We equip chip makers who still run 200 mm wafers and want to replace hand-fed resist benches.
They need a machine that takes wafers from cassettes, coats them with photoresist, bakes them and puts them back.

1. Volume is 60 machines a year. Aim for a works cost of US$150,000 each.
2. Wafers are 200 mm ±0.2, 0.725 mm thick, and may be touched only on the back or edge.
3. Hold four open cassettes, hand-loaded at 900 to 1,100 mm above the floor. Each needs 213 mm between its guides and has 25 slots at 6.35 mm, the lowest wafer 25 mm above its foot. Check every slot before unloading.
4. Finish 50 wafers an hour through vapour priming, coating, baking, cooling before and after, and edge exposure. Coating and baking may take 120 s each, the other steps 50 s.
5. Spin at up to 5,000 rpm. Any wafer may take any of three resists. Wash its edge and back with solvent.
6. Bake at 50 to 130 °C, within 1 °C.
7. With doors shut, fit a strip 1.5 m wide, 4.3 m long and 2.0 m high. Stay under 1,000 kg.
8. The site gives two electrical feeds, each with 200 V three-phase and 100 V at 30 A; air and nitrogen at 0.5 MPa; vacuum 85 kPa below atmosphere; water at 23 °C; and exhaust hoses of 76.2 mm (3.2 m³/min at 350 Pa) and 50.8 mm.
9. Resist and solvent burn. Draw off their vapour, keep a leaking container's whole contents inside, and dispense nothing if exhaust fails.
10. Reaching in among the cassettes must stop motion there. Covers over moving parts must need a tool.
11. Splash surfaces must come out for washing with no chemical line opened.
12. We are a machining and sheet-metal shop. There is no money for moulds or dies, and fitters work in pairs at benches.

# The design

**What 50 wafers an hour asks for**

1. **Count the stations.** One wafer every 72 s means that a 120 s coat or bake needs two stations. Each wafer cools twice, 100 s in all, so there are two cool plates. One primer and one edge exposure are enough. That makes two coaters and six other stations.

2. **Stack the other stations.** Coaters stand left of a robot lane and a two-tier tower stands on the right, with stations 365 mm apart. All six on one level would add three pitches, 1,095 mm, and take the 3.90 m line to 5.00 m, past the 4.3 m limit. The hot tier is on top, so its heat rises away from the cool plates.

3. **Give the bottles and the mains intake their own cabinets.** Six resist bottles of 156 mm need 936 mm in a row. Under the coaters, pumps and sump leave only about 410 mm of the 1,052 mm drip pan. Bottles therefore go in a chemical cabinet, and power and the ultraviolet lamp in another. The panel between the latter's stop buttons and upper doors is plain, as there is no meter to read. A small valve unit holds the solvent valves. The pumps stay under the cups, which shortens the line from pump to nozzle.

**Moving a wafer without touching its face**

4. **Cassette side.** Four stages stand 280 mm apart, leaving 37 mm between neighbouring guides for a C-shaped arm. Its light beam rises 190 mm past the 152 mm of slots. Between two wafers there is 6.35 − 0.725 = 5.6 mm. The suction hand is 2.4 mm thick, so it has 1.6 mm above and below. It is fired from two alumina tapes, which lets a vacuum channel 0.8 mm high be buried inside. A 0.52 N wafer bends its 125 mm free length by about 0.03 mm. The traverse is held to 600 mm/s, or 1,800 rpm of its 15 mm screw. With a root of about 12 mm, 0.9 m free and sound at 5,120 m/s in steel, that screw whirls at 15.4/(2π × 0.9²) × 0.012/4 × 5,120 = 46.5 turns a second, or 2,790 rpm. Four fifths of that, 2,230 rpm, is the usual limit, and the lane robot's 800 mm/s would take 2,400. The longest run, 870 mm, lasts 1.5 s before acceleration.

5. **Lane robot.** A fixed two-link arm would have to reach the handover point and also stations 1,090 mm further along and 360 mm to the side. From the best place in the lane that is 604 mm, and its links of about 302 mm cannot turn in a lane 190 mm to each side. A carriage travels 765 mm instead and carries a lift, a turning head and two straight-sliding forks. A wafer on a drawn-back fork sweeps a radius of 185 mm. One reach of 360 mm serves cups, tower and handover, and 5 mm more is left for teaching positions.

6. **Two forks.** One removes a wafer and the other lays down the next. The longest visit takes 730/800 s of travel, 1 s of turning and 4 × 275/400 s of reaching, or 4.7 s before acceleration and lifting. Seven visits take 33 s of the 72 s.

7. **Centre before handover.** Eight PEEK pins close on a 200.3 mm circle, 0.1 mm over the largest wafer. The forks and thermal plates have 201 mm pockets, so a centred wafer drops in. The fork carries it by its outer 3 mm.

8. **One lift, used twice.** The top wafer is 201 mm above the indexer hand's rest height. The lane robot needs about 183 mm. Both use the same 260 mm lift: a 0.64 N m servo on a 10 mm lead gives 2π × 0.64/0.010 = 400 N, of which 360 N is counted on. A spring brake holds it without power. One belt-slide design serves the hand and both forks. This repetition serves the cost aim.

**Spinning resist and catching it**

9. **Spindle.** It is the hollow rotor of its own motor, rated for 6,000 rpm, with vacuum rising through its bore. There is no belt or coupling. At that speed a 53 g wafer 0.6 mm off centre, as far as a fork's pocket lets the smallest lie, pulls 0.053 × 0.0006 × 628² = 12.5 N sideways. The chuck's grooves alone, about 900 mm² at 85 kPa, press with 77 N. At an assumed friction of 0.2, which is to be measured, they hold 15 N.

10. **Move the cup, not the spindle.** The cup drops 40 mm, taking its rim from 17 mm above the wafer to 22 mm below, and the fork enters. Lifting the spindle would put motor, encoder and vacuum lines on a slide. The cup's exhaust pipe slides in a fixed riser, overlapping it by 15 mm when up and 55 mm when down.

11. **Three resists per cup.** Each line runs from bottle through trap tank, pump and filter to its own nozzle. A swinging needle rinses the edge, and a fixed jet washes the back.

12. **Air balance.** The cups draw 2 × 0.65 m³/min, their hood 1.2 and the pump bay 0.25: 2.75 in all. Cups and hood alone draw 2.5 against the fan filters' 2.4. Only 0.1 m³/min, or 4%, is left to enter through the fork slots, which doesn't show that vapour stays inside. The fans have only a plain 24 V supply. They need a speed control, to be turned down until smoke at the slots is drawn in.

**Heat where it is wanted**

13. **Hot plates.** Each is 6061, about 2.0 kg, with a 600 W heater. Warming it from 23 to 130 °C takes 2.0 × 900 × 107/600 = 320 s without losses. It rests on four PTFE pads, and its Pt100 sits in the plate, 8 mm below the face. Three alumina pins hold the wafer 0.15 mm clear.

14. **Primer chamber.** Its soft seal needs 0.03 N/mm × 697 mm = 21 N. A sprung arm adds 23 N to the lid's 9 N, so the lid lands on its rim.

**How the pieces are made**

- Frames: sawn 304 box tube, TIG-welded. The body mostly uses 30 × 30 × 3 mm, with 4 mm walls where M5 threads need depth.
- Panels, trays and shelves: laser-cut and bent sheet, mostly 304. Corners where two bends meet need reliefs.
- Robot plates and brackets: mostly milled and anodised 6061. Pockets have round corners for the cutter.
- Cups, deflectors and splash rings: turned from PP. At 120 of each a year, with no mould money, turning wins.
- Stator laminations: laser-cut and bonded, which avoids a stamping die.
- Forks and thermal plates: hard-anodised 6061, since they face the wafer.
- Bought: servos, guides, ball screws, cylinders, pumps, valves, heaters, lamp units, light curtain and fan filters.

**Order of assembly**

1. Weld the body frame and fit its feet.
2. Fit service panels, exhaust duct, pump tray and control plate.
3. Build robots, coaters and tower on benches.
4. Lower in the lane robot. Peel shims to the gap at its four track bolts, so that the welded frame does not bend the track.
5. Fit indexer and coaters, place the cabinets, then add the tower.
6. Fit deck, mapping arms and keypads; lay the remaining cables and tubes, and leak-test.
7. Add hoods and light curtain with their leads, then the panels. Anchor the cabinets, set the dampers and teach positions.

**Check against the brief**

1. Cost: not costed. Parts prices and shop hours at 60 machines a year must be summed against US$150,000 before release. Shared lifts and slides, sheet and tube, and tool-free processes serve it.
2. Wafer contact: met; hand, chucks and the pins under a wafer touch only its back, centring pins only its edge, and the pockets of forks and thermal plates only these two.
3. Cassettes: met. They stand at 984 mm, within 900 to 1,100 mm, with 213 mm between guides, and the beam's 190 mm stroke covers all 25 slots.
4. Output: to be tested. Station times allow it: 120 s of 144 s at the coaters and hot plates, and 50 s of 72 s elsewhere.
5. Coating: three resists reach both cups, met. Speed is rated at 6,000 rpm; spinning and rinsing are to be tested.
6. Bake range and 1 °C: to be tested.
7. Size: met at 1.49 × 3.90 × 1.78 m against 1.5 × 4.3 × 2.0 m, floor-anchor lugs included. Of the width, 0.17 m is a gas spring that juts out of the left bay. Mass is estimated at 810 kg and is to be weighed.
8. Supplies: missed in one place. The exhaust from the tower's lids needs an M10 × 1 connection beyond the two hoses. It must join the coaters' duct, whose hose has 3.2 − 2.75 = 0.45 m³/min to spare, by wider tubes yet to be sized. The other connections are met; consumption is to be tested.
9. Leaks: the chemical cabinet's bund holds about 14 L against a 10 L canister, and the pump pan over 5 L against a 3.8 L sump: met for containers. For split tubes it is missed, as the cable trays have open ends and the valve unit's floor is shallow. They need closed outer tubes that end over the bund, the pump pan or the valve unit, and that unit needs a sealed tray for the canister's 10 L. Vapour capture and the two suction interlocks are to be tested. The exhaust from the tower's lids has no interlock: missed. Once it joins the duct, that duct's suction switch must also shut off the primer vapour.
10. Covers: met; panels and hatches need a tool. Reaching in: missed. The curtain's beams are 43.5 mm apart, so a flat hand can pass between them before the forearm is seen, and the mapping arms rise only 6 mm behind them. A safety curtain that sees a finger must replace it, set forward by what the arms' stopping time demands; 4.3 − 3.9 = 0.4 m of length is free. The keypads must move out in front of it, or each key press would stop the machine.
11. Washing: missed in part. Two screws free a hatch, and the 272 mm splash ring passes its 288 mm opening. The deflector carries the back-rinse tube and the cup its drain hose, so these two come out only with a line undone. Both must be made to lift out while the drain and rinse lines stay connected in the machine.
12. Shop: met for tooling and labour; no moulds or dies, and the main modules are bench-built. The alumina hand, printed board holders, circuit boards and motor windings need outside makers.

Other weak spots: the forks have no wafer sensors, so a lost wafer goes unseen; each fork needs one. The exhaust duct has no drain. Solvent that settles there can burn, so its lowest point, the elbow behind the rear panel, needs a trapped drain to the sump. The left bay's two gas springs hold nothing, and the front one juts out 175 mm, 0.73 m above the floor, where it can hurt a passer-by. Both must come off. Frame and robot strength await a load test.

None of these changes is in the model that follows yet. All of them hold up its release: the curtain protects hands, taking off the springs protects passers-by, the exhaust, tubes and drain prevent fire, the sensors protect wafers, and you asked for the washing.

design.py (build123d, millimetres) builds the pieces and their assembly, and ends with product, the parts list, where each made piece names the folder of its shop programs. Its other words: bodies: what moves as one, the first standing still; joins: how the copies of a body hold; joints: a tree, each at 0 in the pose drawn; stops: copies that meet at the end of a range; couples: gears, screws, belts and cables; order: each copy with the way it comes from, and how far; show: about six seconds of the product at work; yearly: how many are made in a year; spec: the ratings, loads, sizes and flows of such a product; drives: what moves each axis; tools: tool points with their payload; harnesses: wires and cables with their ends, holds and runs, cut to length. Part 1 of 10:

FILE: design.py
"""Resist coater track for 200 mm wafers: cassette indexer, two robots, two spin coaters, thermal tower, and its three cabinets.

The file runs: sizes, features, the parts list's book-keeping, standard parts, module by module its pieces and their fitting, then the wiring.
"""
import math

from build123d import *


def grid(us, vs):
    return [(u, v) for u in us for v in vs]


def diagonal(us, vs):
    return list(zip(us, vs))


def both(size, middle=0):
    return (middle - size, middle + size)


def spread(first, last, count):
    return [first + (last - first) * k / (count - 1) for k in range(count)]


def circle(radius, count, start=0, at=(0, 0)):
    angles = [math.radians(start + 360 * k / count) for k in range(count)]
    return [(at[0] + radius * math.cos(a), at[1] + radius * math.sin(a)) for a in angles]


# ---- Sizes of the body
TUBE, TUBE_WALL, FRAME_WALL, BEARER_WALL = 30, 2, 3, 4  # box section; its wall in cabinets, body and bearers
HALF = 590  # half the frame's width
FRONT, SPLIT, REAR = 18, 665, 1785  # frame: front face, start of the process section, rear face
BASE_Z, MID_Z, TOP_Z = 100, 690, 950  # tops of the frame's three levels of rails
LANE_X, LANE_HALF = -60, 190
BAY_X, BAY_Y = -690, 606  # outer face of the left bay's frame; start of the operating ledge
SKIRT_Z, ROOF_Z = 20, 1285
SHEET, TAPPED_SHEET = 1.2, 1.5
RELIEF = 2 * SHEET + 0.3  # where two folds meet
PAN, PAN_GAP = 18, 3  # a panel's face, and the ends of its flanges, off the frame
PIVOT_X, PIVOT_Y, PIVOT_D = 6.5, -9, 4  # a door's pin, from its edge and from the frame
PIVOT_SCREWS, PIVOT_BLOCK = (15, 24), 30  # the lower pivot's screws and its far end, from the door's edge
LIFT_OFF, LET_DOWN = [(0, 0, 5.5), (0, -60, 0)], [(0, 0, -5.5), (0, -60, 0)]  # panels and doors come off so
HOOK_W, HOOK_LIP, HOOK_HOLE = 6, 6.5, 10  # a hung panel's tongue, and its hole in the frame
DOOR_SWING, CATCH_INSET = 116, 45  # a door's heel then lands on its post; its catch, from its free edge
DEVICE_HOLE = 22.3  # panel devices, IEC 60947-5-1
WAFER_D, WAFER_T = 200, 0.725
STATIONS_Y = (835, 1200, 1565)
REACH = 360  # lane's middle to a cup or plate
LIFT_PINS = circle(55, 3)

# ---- Sizes of the drives
GUIDE_H, GUIDE_HOLES, RAIL_PITCH = 28, 13, 60  # size 15 guide: height over the block, half its screw square, pitch of the rail's holes
SCREW_H, BRACKET_L, BUMPER_L, BUMPER_Y = 32, 75, 15, -22  # ball screw: axis over its base, motor face, end stops
JOURNAL_D, SEAT_D, FIXED_SEAT_D = 10.01, 25.99, 29.98  # bearings 6000 and 3200: 10 m5, 26 M7, 30 N7
FIXED_BEARING, CIRCLIP_GROOVE = (-18, -4), (31.4, 1.3)  # the 3200's faces; DIN 472, 30 x 1.2
SERVO_HOLES = circle(35, 4, 45)  # 60 square servo flange, holes on 70
PULLEY_X, PULLEY_Y, PULLEY_D = 154, 32, 12.2  # belt slide: pulleys GT2, 20 teeth
BELT_T, TAKE_UP = 0.6, 1.5  # the belt's back; the motor shifts so far each way in its slots, to tension it
BELT_Y, BELT_CLAMP = PULLEY_Y - (PULLEY_D + BELT_T) / 2, (8, 4)
OVER_TRAVEL = 5  # from a station to the slide's stop, so that each station can be taught where it stands
SLIDE_MOTOR_SCREWS, STOP_PIN_D = diagonal(both(13), both(13)), 8
CARRIER_HALF, CARRIER_TOP = 17, 19
CYLINDER_H, CYLINDER_STROKE, TABLE_H, TABLE_STROKE = 67, 25, 30, 16
CYLINDER_HOLES = [(-10, 0), (10, 0)]
LIFT_STROKE, SADDLE_L = 260, 80
LIFT_L = LIFT_STROKE + SADDLE_L + 2 * BUMPER_L
LIFT_BACK, LIFT_RAIL_X, SHELF_Y, COLUMN_HOLE_R = -44, 45, 74, 35.5

# ---- Sizes of the frame's members
POST_X, LANE_POSTS = HALF - TUBE / 2, (LANE_X - LANE_HALF - TUBE / 2, LANE_X + LANE_HALF + TUBE / 2)
FRONT_Y, SPLIT_Y, REAR_Y = FRONT + TUBE / 2, SPLIT + TUBE / 2, REAR - TUBE / 2
BASE_RAIL, MID_RAIL, TOP_RAIL = BASE_Z - TUBE / 2, MID_Z - TUBE / 2, TOP_Z - TUBE / 2
STAGES_X = spread(-420, 420, 4)
BEARERS_X, BEARERS_Y, FRONT_RAIL = [-POST_X] + [x + 101 for x in STAGES_X], (97, 193), 921
TOWER_BEARER_X, COATER_BEARERS = 500, (-122, 230)  # the latter from a spindle
BEARERS = ("Indexer rail", "Lane rail", "Coater bearer", "Long bearer", "Deck bearer")  # thick-walled, for M5 threads
BAY_RAIL_X, BAY_FLOOR_Z, BAY_TOP_Z = BAY_X + TUBE / 2, 555, 860

# ---- Sizes of the services under the coaters
DUCT, DUCT_Y, PIPE_WALL = 60, 900, 1.6
OUTLET_D, OUTLET_L, FLUE_D, RISER_D, RISER_L = 76.2, 58, 50.8, 48.3, 220
HOOD_RISER_Y, FLUE_L, SUCTION_TAP_Y = 1240, 312, 1735
DUCT_TOP = MID_Z - TUBE
RISER_HOLE, BAY_VENT_D, BAY_VENTS_Y = 42, 16, (1110, 1160)  # in the duct: from each cup, and from the wet bay
PAN_X, PAN_Y, PAN_RIM = (-580, -397), (SPLIT + TUBE + 4, REAR - TUBE - 4), 45  # the drip pan; its heights count from the base rails
PAN_WALL, PAN_ROOF = 445, (-266, 470)  # its tall wall, and the upper edge of its roof
ROOF_TILT = math.degrees(math.atan2(PAN_ROOF[1] - PAN_WALL, PAN_ROOF[0] - PAN_X[1]))
TRANSIT_AT, TRANSIT_H = Pos(PAN_X[1], 1185, PAN_WALL) * Rot(0, -ROOF_TILT, 0) * Pos(84, 0, TAPPED_SHEET), 16  # where the looms pass the roof
TRANSIT_WAYS = {"motor 1": (-80, 9.5), "cup 1": (-60, 12.5), "fans": (-40, 12), "arm 1": (0, 13), "arm 2": (40, 13), "motor 2": (60, 9.5), "cup 2": (80, 12.5)}  # place, bore
PAN_WINDOWS_Y, PAN_WINDOW_W, PAN_WINDOW_Z = spread(935, 1555, 3), 280, (170, 375)  # in the wall, before the electrics
COVER_SCREWS, CLINCH_HOLE = grid(both(PAN_WINDOW_W / 2 + 7), [310]), 5.4
PAN_WAYS, GROMMET_HOLE = grid((915, 1060, 1590), [420]), 20  # pilot air and the sump's lead pass the wall
PUMP_X, SUMP_X = PAN_X[1] - TAPPED_SHEET - 45, -482
PUMPS_Y, PUMP_PORTS, PUMP_FILTER_Z = (860, 1540), spread(-70, 70, 3), 110

# ---- Sizes of the cassette stages
DECK_Z, DECK_T, DECK_Y, BODY_HALF = 980, 10, (62, 354), 610
GUIDE_X, GUIDE_Y, BAR_Y, HEEL_Y = 114, 248, 220, 110  # for a 200 mm cassette of 25 slots
PADS = grid(both(90), [297]) + grid(both(60), [144])
MAPPER_X, MAPPER_Y, MAPPER_Z, MAPPER_STROKE = -129, 153, 985, 190
MAPPER_SLIDER_Z, MAPPER_STEPS = 690, (3, 7)  # the heads sit on the arm's steps, both lenses level with its middle
CONTROL_Y = BEARERS_Y[1] + TUBE / 2  # front face of the control plate

# ---- Sizes of the electrics. A panel has its origin in the middle of its rail, on its plate's face
PANEL_Z, PANEL_HALF, RAIL_H = 290, 495, 7.5  # top-hat rail EN 60715, 35 x 7.5
RAIL_STOP_D, ROW_STARTS = 10, {"indexer": -480, "bay": -500}  # the units stand foot to foot between two stops
WIREWAY, WIREWAY_Z, SLOT_PITCH, SLOT_W = 80, 170, 20, 12
SOCKET_ROWS, PASSAGE_X, PASSAGE_HALF = (-28, -62), -220, 70  # the passage leads from the wireway through the plate
CONTROL_X, CONTROL_T, SERVICE_T = -60, 4, 3
SERVICE_Y, SERVICE_Z, EARTH_AT = (SPLIT + REAR) / 2, 330, (-280, -100)
FLOOR_TRAY, FLOOR_TRAY_AT = (130, 38), (130, 315, 5)  # section; its front end
LINK_TRAY_Y, TRAY_Z = (REAR + 20, 3120), 16  # the level at which cables lie in the trays
GALLERIES, GALLERY_PITCH, INLET_Z = {"air": 1, "vacuum": 4, "water in": 1, "water out": 1, "exhaust": 3}, 26, 470  # the works' supplies, and the outlets of each
STAGE_BOARD, STAGE_BOARD_Z, BOARD_T, BOARD_RISE, BOARD_PINS = (90, 60), 780, 1.6, 6, grid(both(39), [0])
BOARD_PIN_HOLE, PEG_HOLE, PEG_ROOT, HOLDER_PEGS = 3.2, 14, 4, grid(both(28), [0])
TROUGH, TROUGH_T, TROUGH_Y, TROUGH_X, TROUGH_Z = (70, 30), 2, 275, LANE_X + 148, BASE_Z - 20  # section; the indexer's and the lane's
COVER_SWITCH_Z, SIDE_SWITCH_Z, BAY_SWITCH_Z = 545, 630, 460
LOOP_H, TIE_POST_L = 145, 80  # a travelling loop's height

# ---- Sizes of the main robot
TRAVEL_Y, TRAVEL_L, TRAVEL = 687, 1053, (-750, 15)  # front and length of its track; range from the far station
TRAVEL_SCREW, TRAVEL_MOTOR_DROP, TRAVEL_PULLEY_D = (-94, 777), 120, 34  # screw: x from the lane's middle, and z
TRACK_Z, TRACK_X = 770, 172  # seats of the rails
BELT_SLOTS, SHIM_T, TRACK_BOLTS = grid(both(41), [74]), 2, both(495, TRAVEL_Y + TRAVEL_L / 2)
CARRIAGE_Z, CARRIAGE_BLOCKS = TRACK_Z + GUIDE_H, (-60, 110)
HEAD_Z, HEAD_RAIL_Y = 913, 15  # top of the head plate
FORK_STROKE, FORK_HOME, FORK_BRACKET_X = 280, -140, -127.5
FORK_CENTRE, FORK_TAIL = REACH + OVER_TRAVEL - FORK_STROKE, (-134, -110)
FORK_POCKET, FORK_LEAD = WAFER_D + 1, 1
FORKS, FORK_RISE = ("lower fork", "upper fork"), (19, 39)  # over their carriers
COLUMN_Z = CARRIAGE_Z - LIFT_L - 14 + BUMPER_L + 12
COLUMN_L = HEAD_Z - 24 - COLUMN_Z
HANGER_X, HANGER_Y, HANGER_Z = 110, SHELF_Y - LIFT_BACK, (430, 520)  # from the column's axis

# ---- Sizes of the indexer robot
INDEXER_X, INDEXER_Y, TRAVERSE = 440, STATIONS_Y[0] - REACH, (-870, 0)
TRAVERSE_X, TRAVERSE_L, TRAVERSE_RAIL, TRAVERSE_RAIL_Y = -410, 940, both(TRAVEL_L / 2, 5), 80
BED_Z, RISER_H = BASE_Z + 12, 40
TRUCK_Z, CHEEK_X, CHEEK_TOP = BED_Z + RISER_H + GUIDE_H, 101, 930
CHEEK_Y, FRONT_PLATE_Z, ISLAND_AT = 66, (250, 535), (-40, 410)
INDEXER_LIFT_Z, REACH_RAIL_Y = 490, 52
HAND_Z, HAND_L, HAND_STROKE, HAND_HOME = 960, 140, 260, 137.5
HAND_SEAL, HAND_SEAL_SEAT = (6, 2), 1.5  # O-ring under the hand: bore, cord; its seat's depth
POST_OFFSET, HOSE_POST = 16, (59, 65)  # hand post from its carrier's middle; its hose's post from the robot's
REACH_Z = INDEXER_LIFT_Z + BUMPER_L + SADDLE_L + 8
HAND_POST_L = HAND_Z - 2.4 - REACH_Z - CARRIER_TOP - 6
CENTRING_D, CENTRING_PIN_D = WAFER_D + 0.3, 10  # the jaws stop 0.1 clear of the largest wafer
CENTRING_PINS = [circle((CENTRING_D + CENTRING_PIN_D) / 2, 1, angle, (TABLE_STROKE, 0))[0] for angle in (-46, -17, 17, 46)]
YOKE_Z, HANDOVER_Z, PIN_CYLINDER_X = 885, 972, CHEEK_X - 18

# ---- Sizes of a spin coater, about its spindle
COATER_X, PILLAR_D, PILLAR_L = LANE_X - REACH, 14, 160
COATERS = [Pos(COATER_X, STATIONS_Y[0], 0), Pos(COATER_X, STATIONS_Y[2], 0) * Rot(0, 0, 180)]
COATER_BASE_Z = MID_Z + 10
SPIN_PLATE_Z, CHUCK_Z = COATER_BASE_Z + PILLAR_L, 1000
SPIN_PILLARS, SHAFT_SEAL = grid([56], both(56)) + [(-56, 0)], (22, 5)  # the lip seal's diameter and width
CUP_R, CUP_Z, CUP_STROKE = 136, 935, 40
CUP_CYLINDER, CUP_GUIDE, GUIDE_ROD_D = (112, -104), (112, 104), 11.9
CUP_DRAIN, CUP_EXHAUST, CUP_SCREWS, CUP_HUB_H = (-108, 0), (0, 96), grid(both(49), [0]), 22
DEFLECTOR_T, BACK_RINSE_AT, JET_RISE = 8, (0, -34), 30  # the jet rises at 30 degrees, and meets the wafer 77 from its middle
RISERS_Y = (STATIONS_Y[0] + CUP_EXHAUST[1], STATIONS_Y[2] - CUP_EXHAUST[1])
DRAIN_TUBE, EXHAUST_TUBE = (12.7, 1.6, 56), (38.1, 2.5, 88)  # diameter, wall, length
ARM_L, ARM_SWING, ARM_Z = 210, 65, 1035
ARM_PIVOT = circle(ARM_L, 1, 180 - ARM_SWING)[0]
NOZZLES, BATH_AT = grid([ARM_L], [-14, 0, 14]), (ARM_PIVOT[0] + ARM_L, ARM_PIVOT[1])
BATH_H, BATH_PORTS = 68, {"feed": (0, -14), "drain": (0, 14)}
RINSE_PIVOT, RINSE_L, RINSE_PARK, RINSE_SWING = (-120, -120), 100, -10, 30
RINSE_PLACES = [Rot(0, 0, turn) * Pos(*RINSE_PIVOT, 0) * Rot(0, 0, RINSE_PARK) for turn in (0, 20)]  # the second is turned out of the forks' way
NEEDLE_D, NEEDLE_WALL, NEEDLE_TAIL, NEEDLE_DROP, NEEDLE_BEND, NEEDLE_LEAN = 3.2, 1.2, 18, 33, 8, 15
COATER_DECK_Z = TOP_Z + 2
RESIST_WAY, EDGE_WAYS, RINSE_WAY = (-115, 275), ((-130, -80), (-128, -165)), (-75, -98)  # where tubes pass the deck, and the base

# ---- Sizes of a spindle and its motor; heights count from the underside of its plate
SHELL_D, SHELL_BORE, SHELL_Z, SPIGOT_H, PILOT_D, SPIGOT_PLAY = 86, 76, (-84, -8), 4, 50, 0.08
STACK_D, STACK_BORE, STACK_Z = 75.8, 40, (-66, -26)
SLOTS, SLOT_RADII, SLOT_MOUTH, TOOTH_W, TOOTH_TURNS, END_TURNS = 12, (21.5, 30), 2, 5.5, 36, 11
ROTOR_D, MAGNET_D, MAGNET_BORE = 32.9, 39, 33
UPPER_BEARING, LOWER_BEARING = (20, 27, 42, 12), (15, 20.4, 32, 9)  # 6004 and 6002: bore, inner ring's shoulder, outside, width
UPPER_BEARING_Z, LOWER_BEARING_Z, PRELOAD_H = SHELL_Z[1] - SPIGOT_H, SHELL_Z[0] + SPIGOT_H - LOWER_BEARING[3], 2
SHIELD_Z, ENCODER_Z, TAIL_Z, GLAND_Z, MOTOR_EARTH_Z = -104, -120, -130, -73, -42
SLEEVE_TOP, SPINDLE_TOP, NOSE_L = CHUCK_Z - 36 - SPIN_PLATE_Z, CHUCK_Z - 12 - SPIN_PLATE_Z, 22
NOSE_D, TAIL_D, SPINDLE_BORE, SEAT_GRIP = 11.96, 12, 5, 0.01  # the bearings sit on m5
TIE_BOLTS, MOTOR_TURN, SEAL_SCREWS = circle(34, 3, 60), 60, grid(both(17), [0])  # the motor is turned so that its gland faces the loom

# ---- Sizes of the thermal tower; a station's heights count from its floor
TOWER_X, TOWER_SIDES, TOWER_TOP = LANE_X + REACH, (132, 485), 1170
TIER_H, TIER_Y = 118, (SPLIT + TUBE + 2, REAR - TUBE - 2)
TIERS_Z = (TOP_Z - TUBE + 6, TOP_Z - TUBE + 12 + TIER_H)
TOWER_PILLARS = grid((172, 465), (712, 1382, 1735))
PLATE_Z, PLATE_R, SPIDER_Z, SPIDER_T, PLATE_CYLINDER_X = 60, 116, 2, 3, 160
LID_Z, WATER_PORTS = CYLINDER_H + SPIDER_T, grid([73], both(30))
RING_H, PLATE_SCREWS = 5, grid([0], both(111))
LID_SEAL, PIN_SEAL, PRIMER_PORTS = (218, 4), (4, 1.5), {"gas": 90, "exhaust": 115}  # seals: bore, cord; the ports' angles
PLATE_POCKET = [(102.25, 3), (FORK_POCKET / 2, 0), (0, 0)]  # its rim leads the wafer in at 60 degrees
PROXIMITY_PINS, PROXIMITY_PIN, PROXIMITY_GAP = circle(68, 3, 60), (3, 4), 0.15
SENSOR_AT, LID_RODS = (45, -24), grid(both(27), [0])
PRIMER_LID_H, SEAL_GROOVE, LID_PAD_T, LID_ARM_T, LID_PRELOAD = 14, 3.1, 2.5, 3, 1.5
EXPOSURE_Z = PLATE_Z + 22
TOWER_WAY = (152, 88)  # wires and air rise before a station, gas behind it

# ---- Sizes of the light curtain and the keypad ledge
CURTAIN_X, CURTAIN_Y, CURTAIN_TOP, CURTAIN_TUBE = BODY_HALF - 25, (54, 346), 1522, (25, 40)
BEAM_PITCH, CURTAIN_BRACKETS_Y, CURTAIN_LEAD = 43.5, (115, 300), (CURTAIN_X - 3.5, CURTAIN_Y[0] + 18)
CURTAIN_SILL_T, SILL_SCREWS = 6, grid([CURTAIN_TUBE[0] / 2], both(88))
LEDGE_Z, LEDGE_FOOT, LEDGE_SLOPE = 968, 932, 10
LEDGE_TOP = LEDGE_Z + (DECK_Y[0] - 1) * math.tan(math.radians(LEDGE_SLOPE))
KEYPAD_FACE, KEYPADS = Pos(0, 0, LEDGE_Z) * Rot(LEDGE_SLOPE, 0, 0), [(x + 5, 31) for x in STAGES_X]
RAIL_Z, WINDOW_Z = (1435, 1467), 1273
SPARE_HOLES = [(73, 298), (61, 295), (73, 280), (55, 279), (61, 270), (46, 271), (33, 260), (71, 181), (60, 187), (71, 159), (60, 159)]  # for smaller cassettes

# ---- Sizes of the hoods
HOOD_Y, HOOD_T, HOOD_SIDE_T = (355, 640), 5, 8
TOWER_FRONT = HOOD_Y[1] + 1  # the tower's cover and wall close up to the indexer's hood
OPENING_HALF, OPENING_Z = 545, 1197
GRID_PITCH = 15
INDEXER_GRID, INDEXER_GRID_Y = (75, 13), 512  # cells; middle
LANE_GRID, LANE_GRID_AT = (18, 71), (-66, 1215)
COATER_HOOD_X, HATCH, HATCH_Z = (-HALF - TAPPED_SHEET, LANE_X - LANE_HALF - 2), (320, 210), 1100
HATCHES_Y, AIR_HOODS_Y, AIR_HOOD_L = both(400, STATIONS_Y[1] + 10), both(320, STATIONS_Y[1] + 5), 480
HANDLE_Y, HANDLE_Z, HANDLE_SCREWS_Z = 130, -12, both(44, -12)
SPACER, HATCH_SWITCH_X = (16, 15), 10  # a spacer is the target of a hatch's switch
AIR_HOOD = [(122, 0), (122, 28), (65, 70), (-65, 70), (-122, 28), (-122, 0)]
FAN_WAY_X = -298  # the fans' leads pass the coaters' deck

# ---- Sizes of the panels and the left bay; a hung panel is (width, height, inset of its hooks)
FRONT_PANEL, LEFT_PANEL, BAY_PANEL, RIGHT_PANEL = (606, 904, 80), (587, 800, 60), (584, 524, 60), (860, 912, 75)
OUTER_X, LATCHES, LOCK_HOLE = BAY_X - PAN, grid(both(505), [525]), 9
SIDE_LEDGE = [(114, 82), (83, 98), (0, 76), (0, 0)]  # its section, from its lower outer corner
LEDGE_LIDS_Y, LEDGE_LID, STOP_Y = (950, 1370), (400, 66), 690
SHELF_T, SHELF_BAR_H, STRUT_Y, STRUT_Z, STRUT_TILT = 8, 10, 520, 636, 26
CAP_SCREWS = [(12, 12), (12, 60), (88, 12), (88, 80)]

# ---- Sizes of the cabinets. Each has its origin on the floor under its frame's front left corner; a door is (width, height)
POWER_AT, CHEMICAL_AT, VALVE_AT = Pos(-400, 2750, 0) * Rot(0, 0, -90), Pos(-400, 3850, 0) * Rot(0, 0, -90), Pos(HALF, 1950, 0) * Rot(0, 0, 90)
POWER_W, POWER_D, POWER_TUBE, POWER_LEVELS = 800, 450, 20, (100, 770, 977, 1440)  # tops of its rails
POWER_BEARERS = (both(165, POWER_W / 2), both(110, POWER_W / 2))  # under its floor and its shelf
POWER_DOORS = {"lower": ((398, 567), 96), "upper": ((398, 450), 973)}
POWER_BOX, BREAKERS_X, BREAKER_Z, PILOT_X, PILOTS_Z = (345, 255, 486), (-8, 80), 330, -115, (338, 415)
BOX_RAIL, BOX_WINDOW, BOX_Y = (300, 200), (-110, 70, 275, 355), 45  # a box's rail: length, height; the window in its back
POWER_BOXES_X = both(POWER_BOX[0] / 2 + 20, POWER_W / 2)
BREAKER_DEPTH, BOX_UPRIGHTS, BOX_BARS, BOX_BAR_W = 62, (-72, 140), (134, 234), 20  # the frame behind a box's front
BOX_SCREWS = grid((-112, 24), BOX_BARS[:1]) + grid(BOX_UPRIGHTS, (BOX_BARS[1], 382))
TAB, TAB_HOLE = 22, 12  # a tab behind a panel's screw
POWER_VENTS = [(y + 8 * (k % 2), z + 16 * k) for z in (130, 960) for k in range(22) for y in spread(60, 140, 6)]
SHELF_WAYS, SHELF_HOLE, GROMMET_WALL, GROMMET_LIPS = grid((80, POWER_W - 60), [POWER_D - 70]), 60, 2, (3, 0.8)  # for cables
BOX_WAY = (-60, POWER_BOX[1] - 2 + SOCKET_ROWS[0])  # for the stop panel's cables
SHROUD = (60, 3, 35)  # round the left stop button: diameter, wall, length
STOP_PANEL, STOP_X, KEY_X, GUARD_WINDOWS = (370, 90), -57, 65, (0, 120, 240)
LAMP_UNITS, LAMP_Y, LIGHT_PORT_Z = {"Lamp house": 283, "Lamp supply": 463, "Lamp monitor": 640}, 75, 91
LAMP_FEET = {"Lamp house": grid(both(45), (25, 160)), "Lamp supply": grid(both(70), (25, 215))}
CHEMICAL_W, CHEMICAL_D, CHEMICAL_LEVELS = 720, 700, (80, 300, 782, 1357, 1567, 1735)
CHEMICAL_REAR = Pos(CHEMICAL_W, CHEMICAL_D, 0) * Rot(0, 0, 180)
CHEMICAL_DOORS = {"lower": ((358, 457), 298), "upper": ((358, 550), 780)}
CHEMICAL_PANELS = {"Plinth panel": (224, 55), "Sequencer panel": (170, 1360), "Alarm panel": (150, 1574), "Detector panel": (170, 1360)}  # height, foot
CHEMICAL_WINDOWS = {"Sequencer panel": (33, 532, 23, 143), "Alarm panel": (500, 673, 19, 118), "Detector panel": (60, 670, 30, 145)}
SIDE_BOX, SIDE_BOX_Z, SIDE_DOOR, SIDE_DOOR_Z = (176, 600, 775), 773, (172, 512), 803
TRAPS, TRAP_STAND_Y, TRAP_Y = [(105, "Low"), (185, "Middle"), (297, "High"), (454, "High"), (535, "Middle"), (615, "Low")], 52, 36
BOTTLES, BOTTLE_H = list(zip(spread(120, 600, 6), (430, 585) * 3)), 335  # from the rear
TUBE_CRESTS = [(x, 250, 505) for x in spread(230, 430, 6)]
RISER_SLOT, FILTER_AT, VENT_BOTTLE_AT = (440, 590), (410, 240), (270, 275)  # the shelves' slot, along y; the latter two from the rear
EXHAUST_WAY, ALARM_WAY, FLUE_AT = (232, 432), (335, 365), (75, 450)  # air rises through the traps' shelf, a cable through the top one, and the flue past the electrics
FLUE_DAMPER_H, REGULATOR_AT, REGULATOR_Z = 108, (CHEMICAL_W / 2, 420), 60
BUND, KERB_H = (714, 636, 40), 12
BACK_COVER, BACK_COVER_AT = (112, 440), (170, 530)  # size; middle
SILL_Y, BOTTLE_STOPS = (6, 28), grid((312, 558), [326])
TRAP_STANDS = {"Low": 112, "Middle": 177, "High": 242}
VALVE_W, VALVE_D, VALVE_Z, VALVE_DOOR, VALVE_DOOR_Z = 340, 375, (52, 637), (340, 554), 70
VALVES_X, VALVE_SEAM = spread(-75, 75, 6), 24  # the valves' outlets
VALVE_FEET, TRAY = grid((24, VALVE_W - 24), (24, VALVE_D - 24)), (176, 370)

# ---- Materials and finishes
STAINLESS = ("stainless steel 304", "stainless steel")
ANODISED = ("aluminium 6061-T6", "aluminium")
BLACK_PAINTED = ("aluminium 6061-T6", "#202226 paint")
ALU_SHEET = ("aluminium 5052-H32", "aluminium")
MOTOR_BLUE = ("aluminium 6061-T6", "#2f5566 paint")
CREAM_STEEL = ("steel DC01", "#e6e2cc paint")
CREAM_ACETAL = ("acetal (POM)", "#ece6c8 plastic")
WHITE_ACETAL = ("acetal (POM)", "#f2f3f5 plastic")
BLACK_ACETAL = ("acetal (POM)", "#16181c plastic")
SMOKED = ("acrylic", "#15151f plastic")
CLEAR = ("acrylic", "clear")
PP = ("PP", "#e9e7dc plastic")
PTFE = ("PTFE", "white plastic")
PFA = ("PFA", "#dfe8ec plastic")
PEEK = ("PEEK", "#b9a58a plastic")
NYLON = ("PA12", "#d8d8d4 plastic")
BOARD = ("FR4", "#1d6b3a plastic")

UP, DOWN, RIGHT, LEFT, BACK, FORE = (0, 0, 1), (0, 0, -1), (1, 0, 0), (-1, 0, 0), (0, 1, 0), (0, -1, 0)
HERE, HALF_TURN, UPSIDE_DOWN = Pos(0, 0, 0), Rot(0, 0, 180), Rot(0, 180, 0)
CUT = Mode.SUBTRACT


# ================================================================ Features, used inside BuildPart
# A sketch across "Z" has the coordinates (x, y), across "Y" (x, z), across "X" (y, z).

def outline(points):
    """A closed sketch through (u, v) or (u, v, corner radius)."""
    with BuildSketch() as sketch:
        corners = [p[:2] for p in points]
        clockwise = sum((b[0] - a[0]) * (b[1] + a[1]) for a, b in zip(corners, corners[1:] + corners[:1])) > 0
        Polygon(*(corners[::-1] if clockwise else corners), align=None)
        for u, v, radius in (p for p in points if len(p) > 2 and p[2]):
            fillet(sketch.vertices().sort_by_distance((u, v, 0))[0], radius)
    return sketch.sketch


def prism(sketch, start, end, axis="Z", mode=Mode.ADD):
    """Extrudes a sketch, or a list of corners, from start to end along an axis."""
    plane, way = {"X": (Plane.YZ, RIGHT), "Y": (Plane.XZ, BACK), "Z": (Plane.XY, UP)}[axis]
    face = outline(sketch) if isinstance(sketch, list) else sketch
    extrude(Pos(Vector(way) * min(start, end)) * (plane * face), abs(end - start), dir=way, mode=mode)


def block(x0, x1, y0, y1, z0, z1, r=0, axis="Z", mode=Mode.ADD):
    """A box; its edges along the axis have the radius r."""
    (u0, u1), (v0, v1), span = {"X": ((y0, y1), (z0, z1), (x0, x1)), "Y": ((x0, x1), (z0, z1), (y0, y1)), "Z": ((x0, x1), (y0, y1), (z0, z1))}[axis]
    prism([(u0, v0, r), (u1, v0, r), (u1, v1, r), (u0, v1, r)], *span, axis, mode)


def pocket(*sizes, r=0, axis="Z"):
    block(*sizes, r=r, axis=axis, mode=CUT)


def boss(d, start, end, *centres, axis="Z", mode=Mode.ADD):
    """Cylinders along an axis, one at each centre."""
    with BuildSketch() as sketch:
        with Locations(*(centres or [(0, 0)])):
            Circle(d / 2)
    prism(sketch.sketch, start, end, axis, mode)


def bore(d, start, end, *centres, axis="Z"):
    boss(d, start, end, *centres, axis=axis, mode=CUT)


def flats(across, start, end, sides=6, at=(0, 0), axis="Z", mode=Mode.ADD):
    """A hexagon or other regular prism, by its size across flats."""
    with BuildSketch() as sketch:
        with Locations(at):
            RegularPolygon(across / 2, sides, major_radius=False)
    prism(sketch.sketch, start, end, axis, mode)


def turned(points, mode=Mode.ADD):
    """Revolves a profile of (radius, z) about Z."""
    revolve(Plane.XZ * outline(points), Axis.Z, mode=mode)


def pipe(d, wall, length):
    turned([(d / 2 - wall, 0), (d / 2, 0), (d / 2, length), (d / 2 - wall, length)])


def stud(d, length, bore_d=0):
    """The profile of a thread under the face z = 0, with its chamfer and its relief."""
    root, relief = round(d / 2 - 0.7 * PITCH[d], 2), max(1.5, 2 * PITCH[d])
    return [(bore_d / 2, -length), (root, -length), (d / 2, d / 2 - root - length), (d / 2, -relief), (root, -relief), (root, 0)]


def blend(part, radius, circle_r):
    """Rounds the upright inside corners where lugs leave a disc of that radius."""
    fillet([e for e in part.edges().filter_by(Axis.Z) if abs(math.hypot(e.center().X, e.center().Y) - circle_r) < 0.01 and abs(e.center().Y) > 1 and e.is_interior], radius)


def folded(path, t, start, end, axis, r=None):
    """Sheet of thickness t that lies to the left of a path of corners, bent with the inside radius r (t if not given)."""
    points, r = [Vector(*p) for p in path], r or t
    normals = [Vector(a.Y - b.Y, b.X - a.X).normalized() for a, b in zip(points, points[1:])]
    near, far = [], []
    for p, before, after in zip(points, normals[:1] + normals, normals + normals[-1:]):
        q, turn = p + (before + after) * (t / (1 + before.dot(after))), before.cross(after).Z
        radii = (0, 0) if abs(turn) < 1e-9 else (r + t, r) if turn > 0 else (r, r + t)
        near.append((p.X, p.Y, radii[0]))
        far.append((q.X, q.Y, radii[1]))
    prism(near + far[::-1], start, end, axis)


def screw_holes(part, name):
    """The holes of all screws that pass through this piece or are tapped into it. A thread goes right through where its drill would break out."""
    drills = []
    for hole in HOLES[name]:
        drilled = hole["depth"] + 0.7 * hole["d"] + 0.8
        through = hole["kind"] == "tap" and "folder" in PIECES[name] and not part.part.is_inside(Vector(hole["at"]) + Vector(hole["along"]) * drilled)
        drills.append(Solid.make_cylinder(hole["d"] / 2, drilled if through else hole["depth"], Plane(hole["at"], z_dir=hole["along"])))
    add(drills, mode=CUT)


# ================================================================ Parts list

PIECES, COPIES, BODIES, TUBES = {}, {}, {"frame": []}, {}
HOLES = {}  # piece: its screw holes in its own coordinates: kind (clear, counterbore, tap), at, along, d, depth
PORTS = {}  # piece: {label: (kind of socket, its foot, its way out)}, for cables and hoses
JOINS, JOINTS, STOPS, COUPLES, DRIVES, TOOLS, ORDER, HARNESSES, MATES = [[] for _ in range(9)]
PITCH = {2: 0.4, 3: 0.5, 4: 0.7, 5: 0.8, 6: 1, 8: 1.25, 10: 1.5, 12: 1.75}
CLEARANCE = {2: 2.4, 3: 3.4, 4: 4.5, 5: 5.5, 6: 6.6, 8: 9}
CAP_HEAD = {2: (3.8, 1.5), 3: (5.5, 2.5), 4: (7, 3), 5: (8.5, 4), 6: (10, 5), 8: (13, 6)}  # ISO 4762: head, key
BUTTON_HEAD = {3: (5.7, 1.65, 2), 4: (7.6, 2.2, 2.5), 5: (9.5, 2.75, 3)}  # ISO 7380: head, height, key


def made(name, stuff, ports=None, **more):
    """Lists the piece that the function below it draws."""
    PIECES[name], PORTS[name] = {"folder": name.lower().replace(" ", "_"), "material": stuff[0], "finish": stuff[1], **more}, ports
    return lambda maker: maker


def bought(name, sold_as, grams, finish="steel", ports=None, **more):
    PIECES[name], PORTS[name] = {"bought": sold_as, "finish": finish, **({"grams": grams} if grams else {}), **more}, ports
    return lambda maker: maker


def thread(d, start, end, male=True, pitch=None):
    """A thread between two points, or between two heights on Z."""
    ends = [list(p) if isinstance(p, tuple) else [0, 0, p] for p in (start, end)]
    return {"male": male, "d": d, "pitch": pitch or PITCH[d], "from": ends[0], "to": ends[1]}


def facing(origin, z, x):
    """A place whose own Z and X point the given ways."""
    return Location(Plane(origin, x_dir=x, z_dir=z))


def numbers(vector):
    return [round(v, 4) + 0.0 for v in vector]


def next_copy(name):
    return f"{name}-{sum(copy.rpartition('-')[0] == name for copy in COPIES) + 1}"


def copies(name, shape):
    return [place * shape for copy, place in COPIES.items() if copy.rpartition("-")[0] == name]


class Unit:
    """A sub-assembly in coordinates of its own. It notes what is put on it, in the order of assembly."""

    def __init__(self, name, place=HERE, body="frame", steps=None):
        self.name, self.place, self.body, self.steps = name, place, body, [] if steps is None else steps

    def at(self, place=HERE, body=None):
        """The same sub-assembly, seen from another place or on another moving body."""
        return Unit(self.name, self.place * place, body or self.body, self.steps)

    def aside(self, name, place=HERE):
        """A sub-assembly that is built on the bench, and then fitted."""
        return Unit(name, self.place * place, self.body)

    def point(self, p):
        return numbers((self.place * Pos(*p)).position)

    def way(self, v):
        return numbers((self.place * Pos(*v)).position - self.place.position)

    def step(self, names, way, travel=60):
        """way: the side it comes from, a list of moves from its place outward, or None if it comes with the last piece."""
        if way is None:
            self.steps[-1]["put"] += names
        elif not self.steps:
            self.steps.append({"put": names})
        elif isinstance(way, str):
            self.steps.append({"put": names, "in_place": way})
        elif isinstance(way, list):
            self.steps.append({"put": names, "path": [self.way(move) for move in way]})
        else:
            self.steps.append({"put": names, "from": self.way(way), "travel": travel})

    def put(self, name, *places, way=UP, travel=60, on=None, **joins):
        """Copies of a piece; joins as weld=copy, press=copy and so on. Gives the copy's name, or a list of them."""
        names = []
        for place in places or [HERE]:
            copy = next_copy(name)
            COPIES[copy] = self.place * (Pos(*place) if isinstance(place, tuple) else place)
            BODIES.setdefault(on or self.body, []).append(copy)
            JOINS.extend([copy, other, kind] for kind, others in joins.items() for other in ([others] if isinstance(others, str) else others))
            names.append(copy)
        self.step(list(names), way, travel)
        return names if len(names) > 1 else names[0]

    def fit(self, unit, way=UP, travel=60):
        ORDER.append({"group": unit.name, "steps": unit.steps})
        self.step(["@" + unit.name], way, travel)

    def hole(self, copy, kind, at, along, d, depth, listed=False, **more):
        name, own = copy.rpartition("-")[0], Unit("", COPIES[copy].inverse() * self.place)
        hole = {"kind": kind, "at": [round(v, 3) for v in own.point(at)], "along": own.way(along), "d": d, "depth": round(depth, 2), **more}
        known = [h for h in HOLES.setdefault(name, []) if h["kind"] == kind and h["d"] == d and math.dist(h["at"], hole["at"]) < 0.01]
        if known and kind == "tap":
            known[0]["depth"] = max(known[0]["depth"], hole["depth"])  # for the longest screw of any copy
        if not known:
            HOLES[name].append(hole)
            if listed:
                end = numbers(Vector(hole["at"]) + Vector(hole["along"]) * depth)
                PIECES[name].setdefault("threads", []).append(thread(d, tuple(hole["at"]), tuple(end), male=False))

    def tap(self, copy, d, depth, side, level, spots, listed=True):
        """Tapped holes in the face at level that looks to that side."""
        for at in on_face(side, level, spots):
            self.hole(copy, "tap", at, -Vector(side), d, depth, listed)

    def screw(self, size, side, level, spots, grip, *stack, sunk=0, travel=0):
        """Screws such as "cap 4x16", heads to that side, through grip mm of the stack's copies into the last, whose face lies at level."""
        head, d, length = size.split()[0], *map(int, size.split()[1].split("x"))
        name, out = f"{head.title()} screw M{d}x{length}", Vector(side)
        bought(name, f"{dict(cap='ISO4762', button='ISO7380', set='ISO4026')[head]} M{d}x{length}", None, "stainless steel")
        self.tap(stack[-1], d, length - grip + (0.5 if head == "set" else 1.5), side, level, spots, "bought" in PIECES[stack[-1].rpartition("-")[0]])
        seats = [at + out * grip for at in on_face(side, level, spots)]
        for seat in seats:
            for copy in stack[:-1]:
                self.hole(copy, "clear", seat, -out, CLEARANCE[d], grip)
            if sunk:
                self.hole(stack[0], "counterbore", seat + out * sunk, -out, CAP_HEAD[d][0] + 1, sunk)
        return self.put(name, *[Location(Plane(seat, z_dir=out)) for seat in seats], way=side, travel=travel or length + sunk + 2)

    def joint(self, name, kind, at, axis, span=None, **more):
        """A joint on this body; the body that it moves bears its name. Gives the unit on that body."""
        JOINTS.append({"name": name, "type": kind, "on": self.body, "moves": name, "at": self.point(at), "axis": self.way(axis), **({"range": list(span)} if span else {}), **more})
        return self.at(body=name)


def on_face(side, level, spots):
    across = [abs(v) for v in side].index(1)
    return [Vector(*spot[:across], level, *spot[across:]) for spot in spots]


def stops(joint, span, *pairs):
    STOPS.extend({"joint": joint, "at": end, "between": list(pair)} for end, pair in zip(span, (pairs[0], pairs[-1])))


def drive(joint, by, rated, peak, speed, brake=False):
    DRIVES.append({"joint": joint, "by": list(by), "rated": rated, "peak": peak, "speed": speed, "brake": brake})


# ================================================================ Sockets, cables and hoses

PLUGS = {"Micro-Fit 2x2": (7, 7, 6, 8), "Micro-Fit 2x3": (10, 7, 6, 8), "Micro-Fit 2x4": (13, 7, 6, 8), "Mini-Fit 2x2": (10, 10, 9, 11),
         "Mini-Fit 2x3": (14, 10, 9, 11), "RJ45": (12, 7, 13, 22)}  # wide, thick, length in its socket and out of it
NIPPLES = {"gland": (11, 0, [0]), "hose 4": (8, 2.5, [0]), "hose 6": (11, 4, [0]), "hose pair": (8, 2.5, both(4.5)),
           "hose trio": (8, 2.5, spread(-9, 9, 3))}  # diameter, bore, places
NIPPLE_H, COLOURS = 6, ("brown", "blue", "white", "black", "grey", "pink", "violet", "orange", "red", "yellow")

# What is laid: (kind, diameter, amps, nets). A cable's tag takes the place of the * in its nets, and - skips a pin; a hose has a count for its nets.
MAINS_3, MAINS_1 = ("4x1.5 cable", 8, 6, "L1 L2 L3 PE"), ("3x1.5 cable", 7.1, 4, "L N PE")
DC_MAIN, DC_FEED = ("2x2.5 cable", 8.2, 12.5, "+24V GND"), ("2x0.75 cable", 5.6, 4, "+24V GND")
PHASES, LIVE_AND_NEUTRAL, PAIR = ("6 mm2", 4.7, 15, "L1 L2 L3"), ("6 mm2", 4.7, 10, "L N"), ("0.75 mm2", 2.3, 0.2, "*1 *2")
EARTH, STOP_LINE, STOP_PAIR = ("2.5 mm2", 3.6, 0, "PE"), ("4x0.75 cable", 6.6, 0.2, "*1 *2 *3 *4"), ("2x0.5 cable", 5, 0.2, "*1 *2")
MOTOR, BRAKE_MOTOR = ("4x0.5 screened robot cable", 6.2, 2.6, "*U *V *W PE"), ("6x0.5 screened robot cable", 7.2, 1.6, "*U *V *W PE *B+ *B-")
SPINDLE_CABLE, SPINDLE_EARTH = ("3x0.75 screened cable", 6.2, 2.3, "*U *V *W"), ("1.5 mm2", 3, 0, "- - - PE")
ENCODER = ("6x0.14 screened robot cable", 5, 0.1, "*5V *0V *D+ *D- *BAT+ *BAT-")
SPINDLE_ENCODER = ("4x0.14 screened twisted-pair cable", 4.6, 0.1, "*5V *0V *D+ *D-")  # absolute in one turn, so it needs no battery
STEPS, STEP_WIRES = ("4x0.25 robot cable", 4.8, 1, "*A+ *A- *B+ *B-"), ("AWG24 flex", 1.4, 1, "*A+ *A- *B+ *B-")
STEPS_AND_HOME = ("7x0.25 robot cable", 5.9, 1, "*A+ *A- *B+ *B- +24V GND *HOME")
HOME, HOME_WIRES = [(kind, d, 0.02, "- - - - +24V GND *HOME") for kind, d in (("3x0.14 robot cable", 3.6), ("AWG28 flex", 0.8))]
FIELD_BUS, LINK = ("4x0.25 screened robot cable", 5.4, 0.5, "+24V GND BUS_A BUS_B"), ("Cat5 patch cable", 5, 0.1, "")
SIGNALS, REEDS = ("4x0.25 cable", 4.8, 0.1, "*1 *2 *3 *4"), ("3x0.14 robot cable", 3.6, 0.02, "+24V *IN *OUT")
FOUR_AND_COMMON, PROBE = ("5x0.25 cable", 5.2, 0.2, "*1 *2 *3 *4 *COM"), ("2x0.25 cable", 3.8, 0.1, "*1 *2")
FIVE_AND_COMMON, FAN_FEED = ("6x0.25 cable", 5.6, 0.2, "*1 *2 *3 *4 *5 *COM"), ("2x0.75 cable", 5.6, 0.7, "+24V GND")
SENSOR, KEYS = ("4x0.14 cable", 3.9, 0.1, "+24V GND *1 *2"), ("10x0.14 cable", 5.4, 0.02, "+5V GND KEY1 KEY2 KEY3 KEY4 LAMP1 LAMP2 LAMP3 LAMP4")
HEATER, PT100 = ("3x0.5 PTFE cable", 4.8, 3, "*L *N PE"), ("3x0.25 PTFE cable", 3.7, 0.01, "*A *B *C")
HOSE_4, HOSE_PAIR, HOSE_TRIO = [("PU hose 4x2.5", 4, 0, count) for count in (1, 2, 3)]
HOSE_6, PFA_4, PFA_6, DRAIN_HOSE = ("PU hose 6x4", 6, 0, 1), ("PFA hose 4x3", 4, 0, 1), ("PFA hose 6x4", 6, 0, 1), ("corrugated PFA hose 15x12.7", 15, 0, 1)
DRESSED, TAUT = {"dressed": True}, {"slack": -0.1}


def row_of(out):
    """The way in which a socket's pins follow each other."""
    return Vector(UP if out[0] else RIGHT)


def sockets(name):
    """Draws the sockets, glands and push-in fittings of a bought unit."""
    collars, mouths = [], []
    for kind, at, out in PORTS[name].values():
        plane = Plane(at, x_dir=row_of(out), z_dir=out)
        if kind in PLUGS:
            wide, thick, deep, _ = PLUGS[kind]
            collars.append(plane * Pos(-wide / 2 - 1, -thick / 2 - 1, 0) * Solid.make_box(wide + 2, thick + 2, deep))
            mouths.append(plane * Pos(-wide / 2, -thick / 2, 0) * Solid.make_box(wide, thick, deep))
        elif kind in NIPPLES:
            d, inside, places = NIPPLES[kind]
            collars += [plane * Pos(u, 0, -1) * Solid.make_cylinder(d / 2, NIPPLE_H + 1) for u in places]
            mouths += [plane * Pos(u, 0, 0) * Solid.make_cylinder(inside / 2, NIPPLE_H) for u in places if inside]
        elif kind == "ferrule":
            mouths.append(plane * Pos(-9.5, -2, -8) * Solid.make_box(19, 4, 8))
    for solids, mode in ((collars, Mode.ADD), (mouths, CUT)):
        if solids:
            add(solids, mode=mode)


def nearest(name, at):
    """The copy of a piece whose origin is nearest to a point."""
    return min((copy for copy in COPIES if copy.rpartition("-")[0] == name), key=lambda copy: (COPIES[copy].position - Vector(at)).length)


def driver_of(joint):
    """The case of the motor or cylinder that moves a joint."""
    return next(d["by"][0] for d in DRIVES if d["joint"] == joint)


class Port:
    """The end of a cable or hose, at a socket of a copy. Its free length starts at "at", along "way"."""

    def __init__(self, copy, label, **more):
        (kind, foot, out), unit = PORTS[copy.rpartition("-")[0]][label], Unit("", COPIES[copy])
        deep, proud = PLUGS[kind][2:] if kind in PLUGS else (NIPPLE_H * (kind in NIPPLES), {"ferrule": 5, "ring M5": 11}.get(kind, 0))
        self.name, self.way = f"{copy} {label}", Vector(unit.way(out))
        mouth = Vector(unit.point(foot)) + self.way * deep
        by = "fitting" if "hose" in kind else "lead" if kind == "gland" else kind
        self.at, self.entry = mouth + self.way * proud, {"on": copy, "by": by, "at": numbers(mouth), "out": unit.way(out), "row": unit.way(row_of(out))}
        self.entry |= {"ferrule": {"pitch": 5}, "screw": {"pitch": 8}, "hose pair": {"pitch": 9}, "hose trio": {"pitch": 9}}.get(kind, {"keyed": "numbered sleeve"} if kind in PLUGS else {})
        if kind == "board":
            self.entry = {"board": copy, "ref": label, "out": unit.way(out)}
        self.entry |= more

class Strip(Port):
    """Where a cable's jacket ends, and its cores go on the same way."""

    def __init__(self, copy, unit, at, way):
        self.name, self.at, self.way = "cores", Vector(unit.point(at)), -Vector(unit.way(way))
        self.entry = {"on": copy, "by": "strip", "at": unit.point(at), "along": unit.way(way)}


class Inline(Port):
    """One half of a plug pair that lies on a copy."""

    def __init__(self, name, copy, unit, at, out, **more):
        self.name, self.way = name, Vector(unit.way(out))
        self.at = Vector(unit.point(at)) + self.way * PLUGS["Micro-Fit 2x4"][3]
        self.entry = {"on": copy, "by": "Micro-Fit 2x4", "at": unit.point(at), "out": unit.way(out), "keyed": "numbered sleeve", **more}


def mouth(copy, label):
    """A point just inside a port."""
    port = Port(copy, label)
    return numbers(port.at - port.way * 1.5)


def threaded(way):
    """The same way, for a cable that is drawn in before its plug's housing goes on."""
    way[0].entry["fitted_in_place"] = True
    return way


class Hold:
    """Where a bundle that runs along "way" lies on the face of a copy that looks to "side".
    by: "holes" for a tie through two holes, "tie" for one round the piece, "grip" if the piece closes round it, or "tape". Without a copy it is a loose breakout."""

    def __init__(self, unit, at, way, copy=None, side=(0, 0, 0), by="holes", **more):
        self.at, self.way, self.side = (Vector(v) for v in (unit.point(at), unit.way(way), unit.way(side)))
        self.copy, self.by, self.strands, self.flat, self.more = copy, by, [], None, more

    def close(self):
        """Lifts the bundle onto the face, drills the tie's holes, and gives the hold's entry."""
        thick = sum(self.strands) if len(self.strands) < 3 else 1.2 * math.hypot(*self.strands)
        wide, across = sum(self.strands) if self.flat else thick, self.way.cross(self.side)
        for u in both(math.ceil(wide / 2) + 3) if self.copy and self.by == "holes" else []:
            Unit("").hole(self.copy, "clear", self.at + across * u, -self.side, 5, 12)
        self.at += self.side * (max(self.strands) if self.flat == "both sides" else thick) / 2
        grip = {"tape": {"by": "tape", "on": self.copy}, "grip": {"by": self.copy}}.get(self.by, {"tie": self.copy}) if self.copy else {}
        return {**grip, "at": numbers(self.at), "along": numbers(self.way), **({"row": numbers(across)} if self.flat else {}), **self.more}


def spline_length(points, first, last):
    """The length of a smooth curve through points, that starts and ends in the given ways."""
    chords = [b - a for a, b in zip(points, points[1:])]
    ways = [first] + [(a / a.length ** 0.5 + b / b.length ** 0.5).normalized() for a, b in zip(chords, chords[1:])] + [last]
    bows = [(u.get_angle(chord) * math.pi / 180, v.get_angle(chord) * math.pi / 180, u.get_angle(v) * math.pi / 180) for chord, u, v in zip(chords, ways, ways[1:])]
    return sum(chord.length * (1 + (a * a + b * b) / 20 + c * c / 60 + c ** 4 / 620) for chord, (a, b, c) in zip(chords, bows))


def loop(first, last, travel=(0, 0), spare=15, **more):
    """The U between a hold and a hold or port, one of which slides along it; travel: how much further ahead the latter lies at the two ends of the range."""
    def run():
        gap = last.at - first.at
        ahead = gap.dot(first.way)
        radius = (gap - first.way * ahead).length / 2
        legs = max(abs(ahead + move) for move in travel) + 2 * spare
        return round(legs + math.pi * radius), (first.at + last.at) / 2 + first.way * (legs / 2 + radius)
    if more.get("cover") == "bonded":
        first.flat, last.flat = "one side", "both sides"
    return [first, {"loop": run, **more}, last]


class Loom:
    """One harness, laid after a step of the order. The free lengths follow from the ways that its cables are led."""

    def __init__(self, name, after):
        self.entry, self.holds, self.runs = {"name": name, "after": after, "ends": {}, "holds": {}, "runs": [], "wires": [], "cables": []}, [], {}

    def __enter__(self):
        return self

    def lay(self, tag, stuff, *way):
        """From port to port, by holds and points; a dictionary among them tells more of its run."""
        (kind, d, amps, nets), (a, b) = stuff, (way[0].name, way[-1].name)
        cores = [] if "hose" in kind else [(net.replace("*", tag + "_"), str(pin), "green-yellow" if net == "PE" else colour) for pin, (net, colour) in enumerate(zip(nets.split(), COLOURS), 1) if net != "-"]
        loose = "AWG" in kind or "mm2" in kind
        if loose:
            self.entry["wires"] += [[net, f"{a}.{pin}", f"{b}.{pin if len(cores) > 1 else 1}", f"{kind} {colour}", amps] for net, pin, colour in cores]
        else:
            more = {"cores": [[net, pin, pin, colour, amps * (net != "PE")] for net, pin, colour in cores]} if cores else {"amps": amps} if amps else {}
            self.entry["cables"] += [{"kind": kind, "d": d, "from": a, "to": b, **more}] * (nets if "hose" in kind else 1)
        start, points, words = way[0], [], {}
        for item in way:
            if isinstance(item, dict):
                words |= item
            elif not isinstance(item, (Port, Hold)):
                points.append(Vector(item))
            else:
                if isinstance(item, Port):
                    self.entry["ends"][item.name] = item.entry
                else:
                    self.holds += [item] * (item not in self.holds)
                    item.strands += [d] * (len(cores) if loose else nets if "hose" in kind else 1)
                if item is not start:
                    self.runs.setdefault((start, item), (points, words, []))[2].append(loose)
                start, points, words = item, [], {}

    def __exit__(self, *_):
        for k, hold in enumerate(self.holds, 1):
            hold.name = f"hold {k}"
            self.entry["holds"][hold.name] = hold.close()
        for (a, b), (points, words, loose) in self.runs.items():
            if "loop" in words:
                length, *points = words.pop("loop")()
            elif "in" in words or words.get("dressed", all(loose)):
                length, words = None, words | DRESSED
            else:
                length = math.ceil(spline_length([a.at, *points, b.at], a.way, -b.way if isinstance(b, Port) else b.way) + words.pop("slack", 0.5))
                words = {"cover": "ties"} | words if len(loose) > 1 else words
            self.entry["runs"].append({"via": [a.name, *[length] * bool(length), *map(numbers, points), b.name], **words})
        HARNESSES.append(self.entry)


def lay(name, after, tag, stuff, *way):
    """A harness of one cable."""
    with Loom(f"{tag} {name}", after) as loom:
        loom.lay(tag, stuff, *way)


# ================================================================ Screws, frames, panels and doors

def make_cap_screw(d, length):
    head, key = CAP_HEAD[d]
    with BuildPart() as part:
        turned([(0, -length), (d / 2, -length), (d / 2, 0), (head / 2, 0), (head / 2, d), (0, d)])
        flats(key, d / 2, d, mode=CUT)
    return part.part


def make_button_screw(d, length):
    head, high, key = BUTTON_HEAD[d]
    with BuildPart() as part:
        turned([(0, -length), (d / 2, -length), (d / 2, 0), (head / 2, 0), (0.45 * head, 0.4 * high), (0.22 * head, high), (0, high)])
        flats(key, 0.3 * high, high, mode=CUT)
    return part.part


def make_set_screw(d, length):
    with BuildPart() as part:
        boss(d, -length, 0)
        flats(d / 2, -d / 2, 0, mode=CUT)
    return part.part


def frame_tube(name):
    """A length of box section along Z, with its tapped holes."""
    wide, high, length, wall = TUBES[name]
    with BuildPart() as part:
        block(*both(wide / 2), *both(high / 2), 0, length, r=TUBE_WALL)
        pocket(*both(wide / 2 - wall), *both(high / 2 - wall), 0, length)
        if name in HOLES:
            screw_holes(part, name)
    return part.part
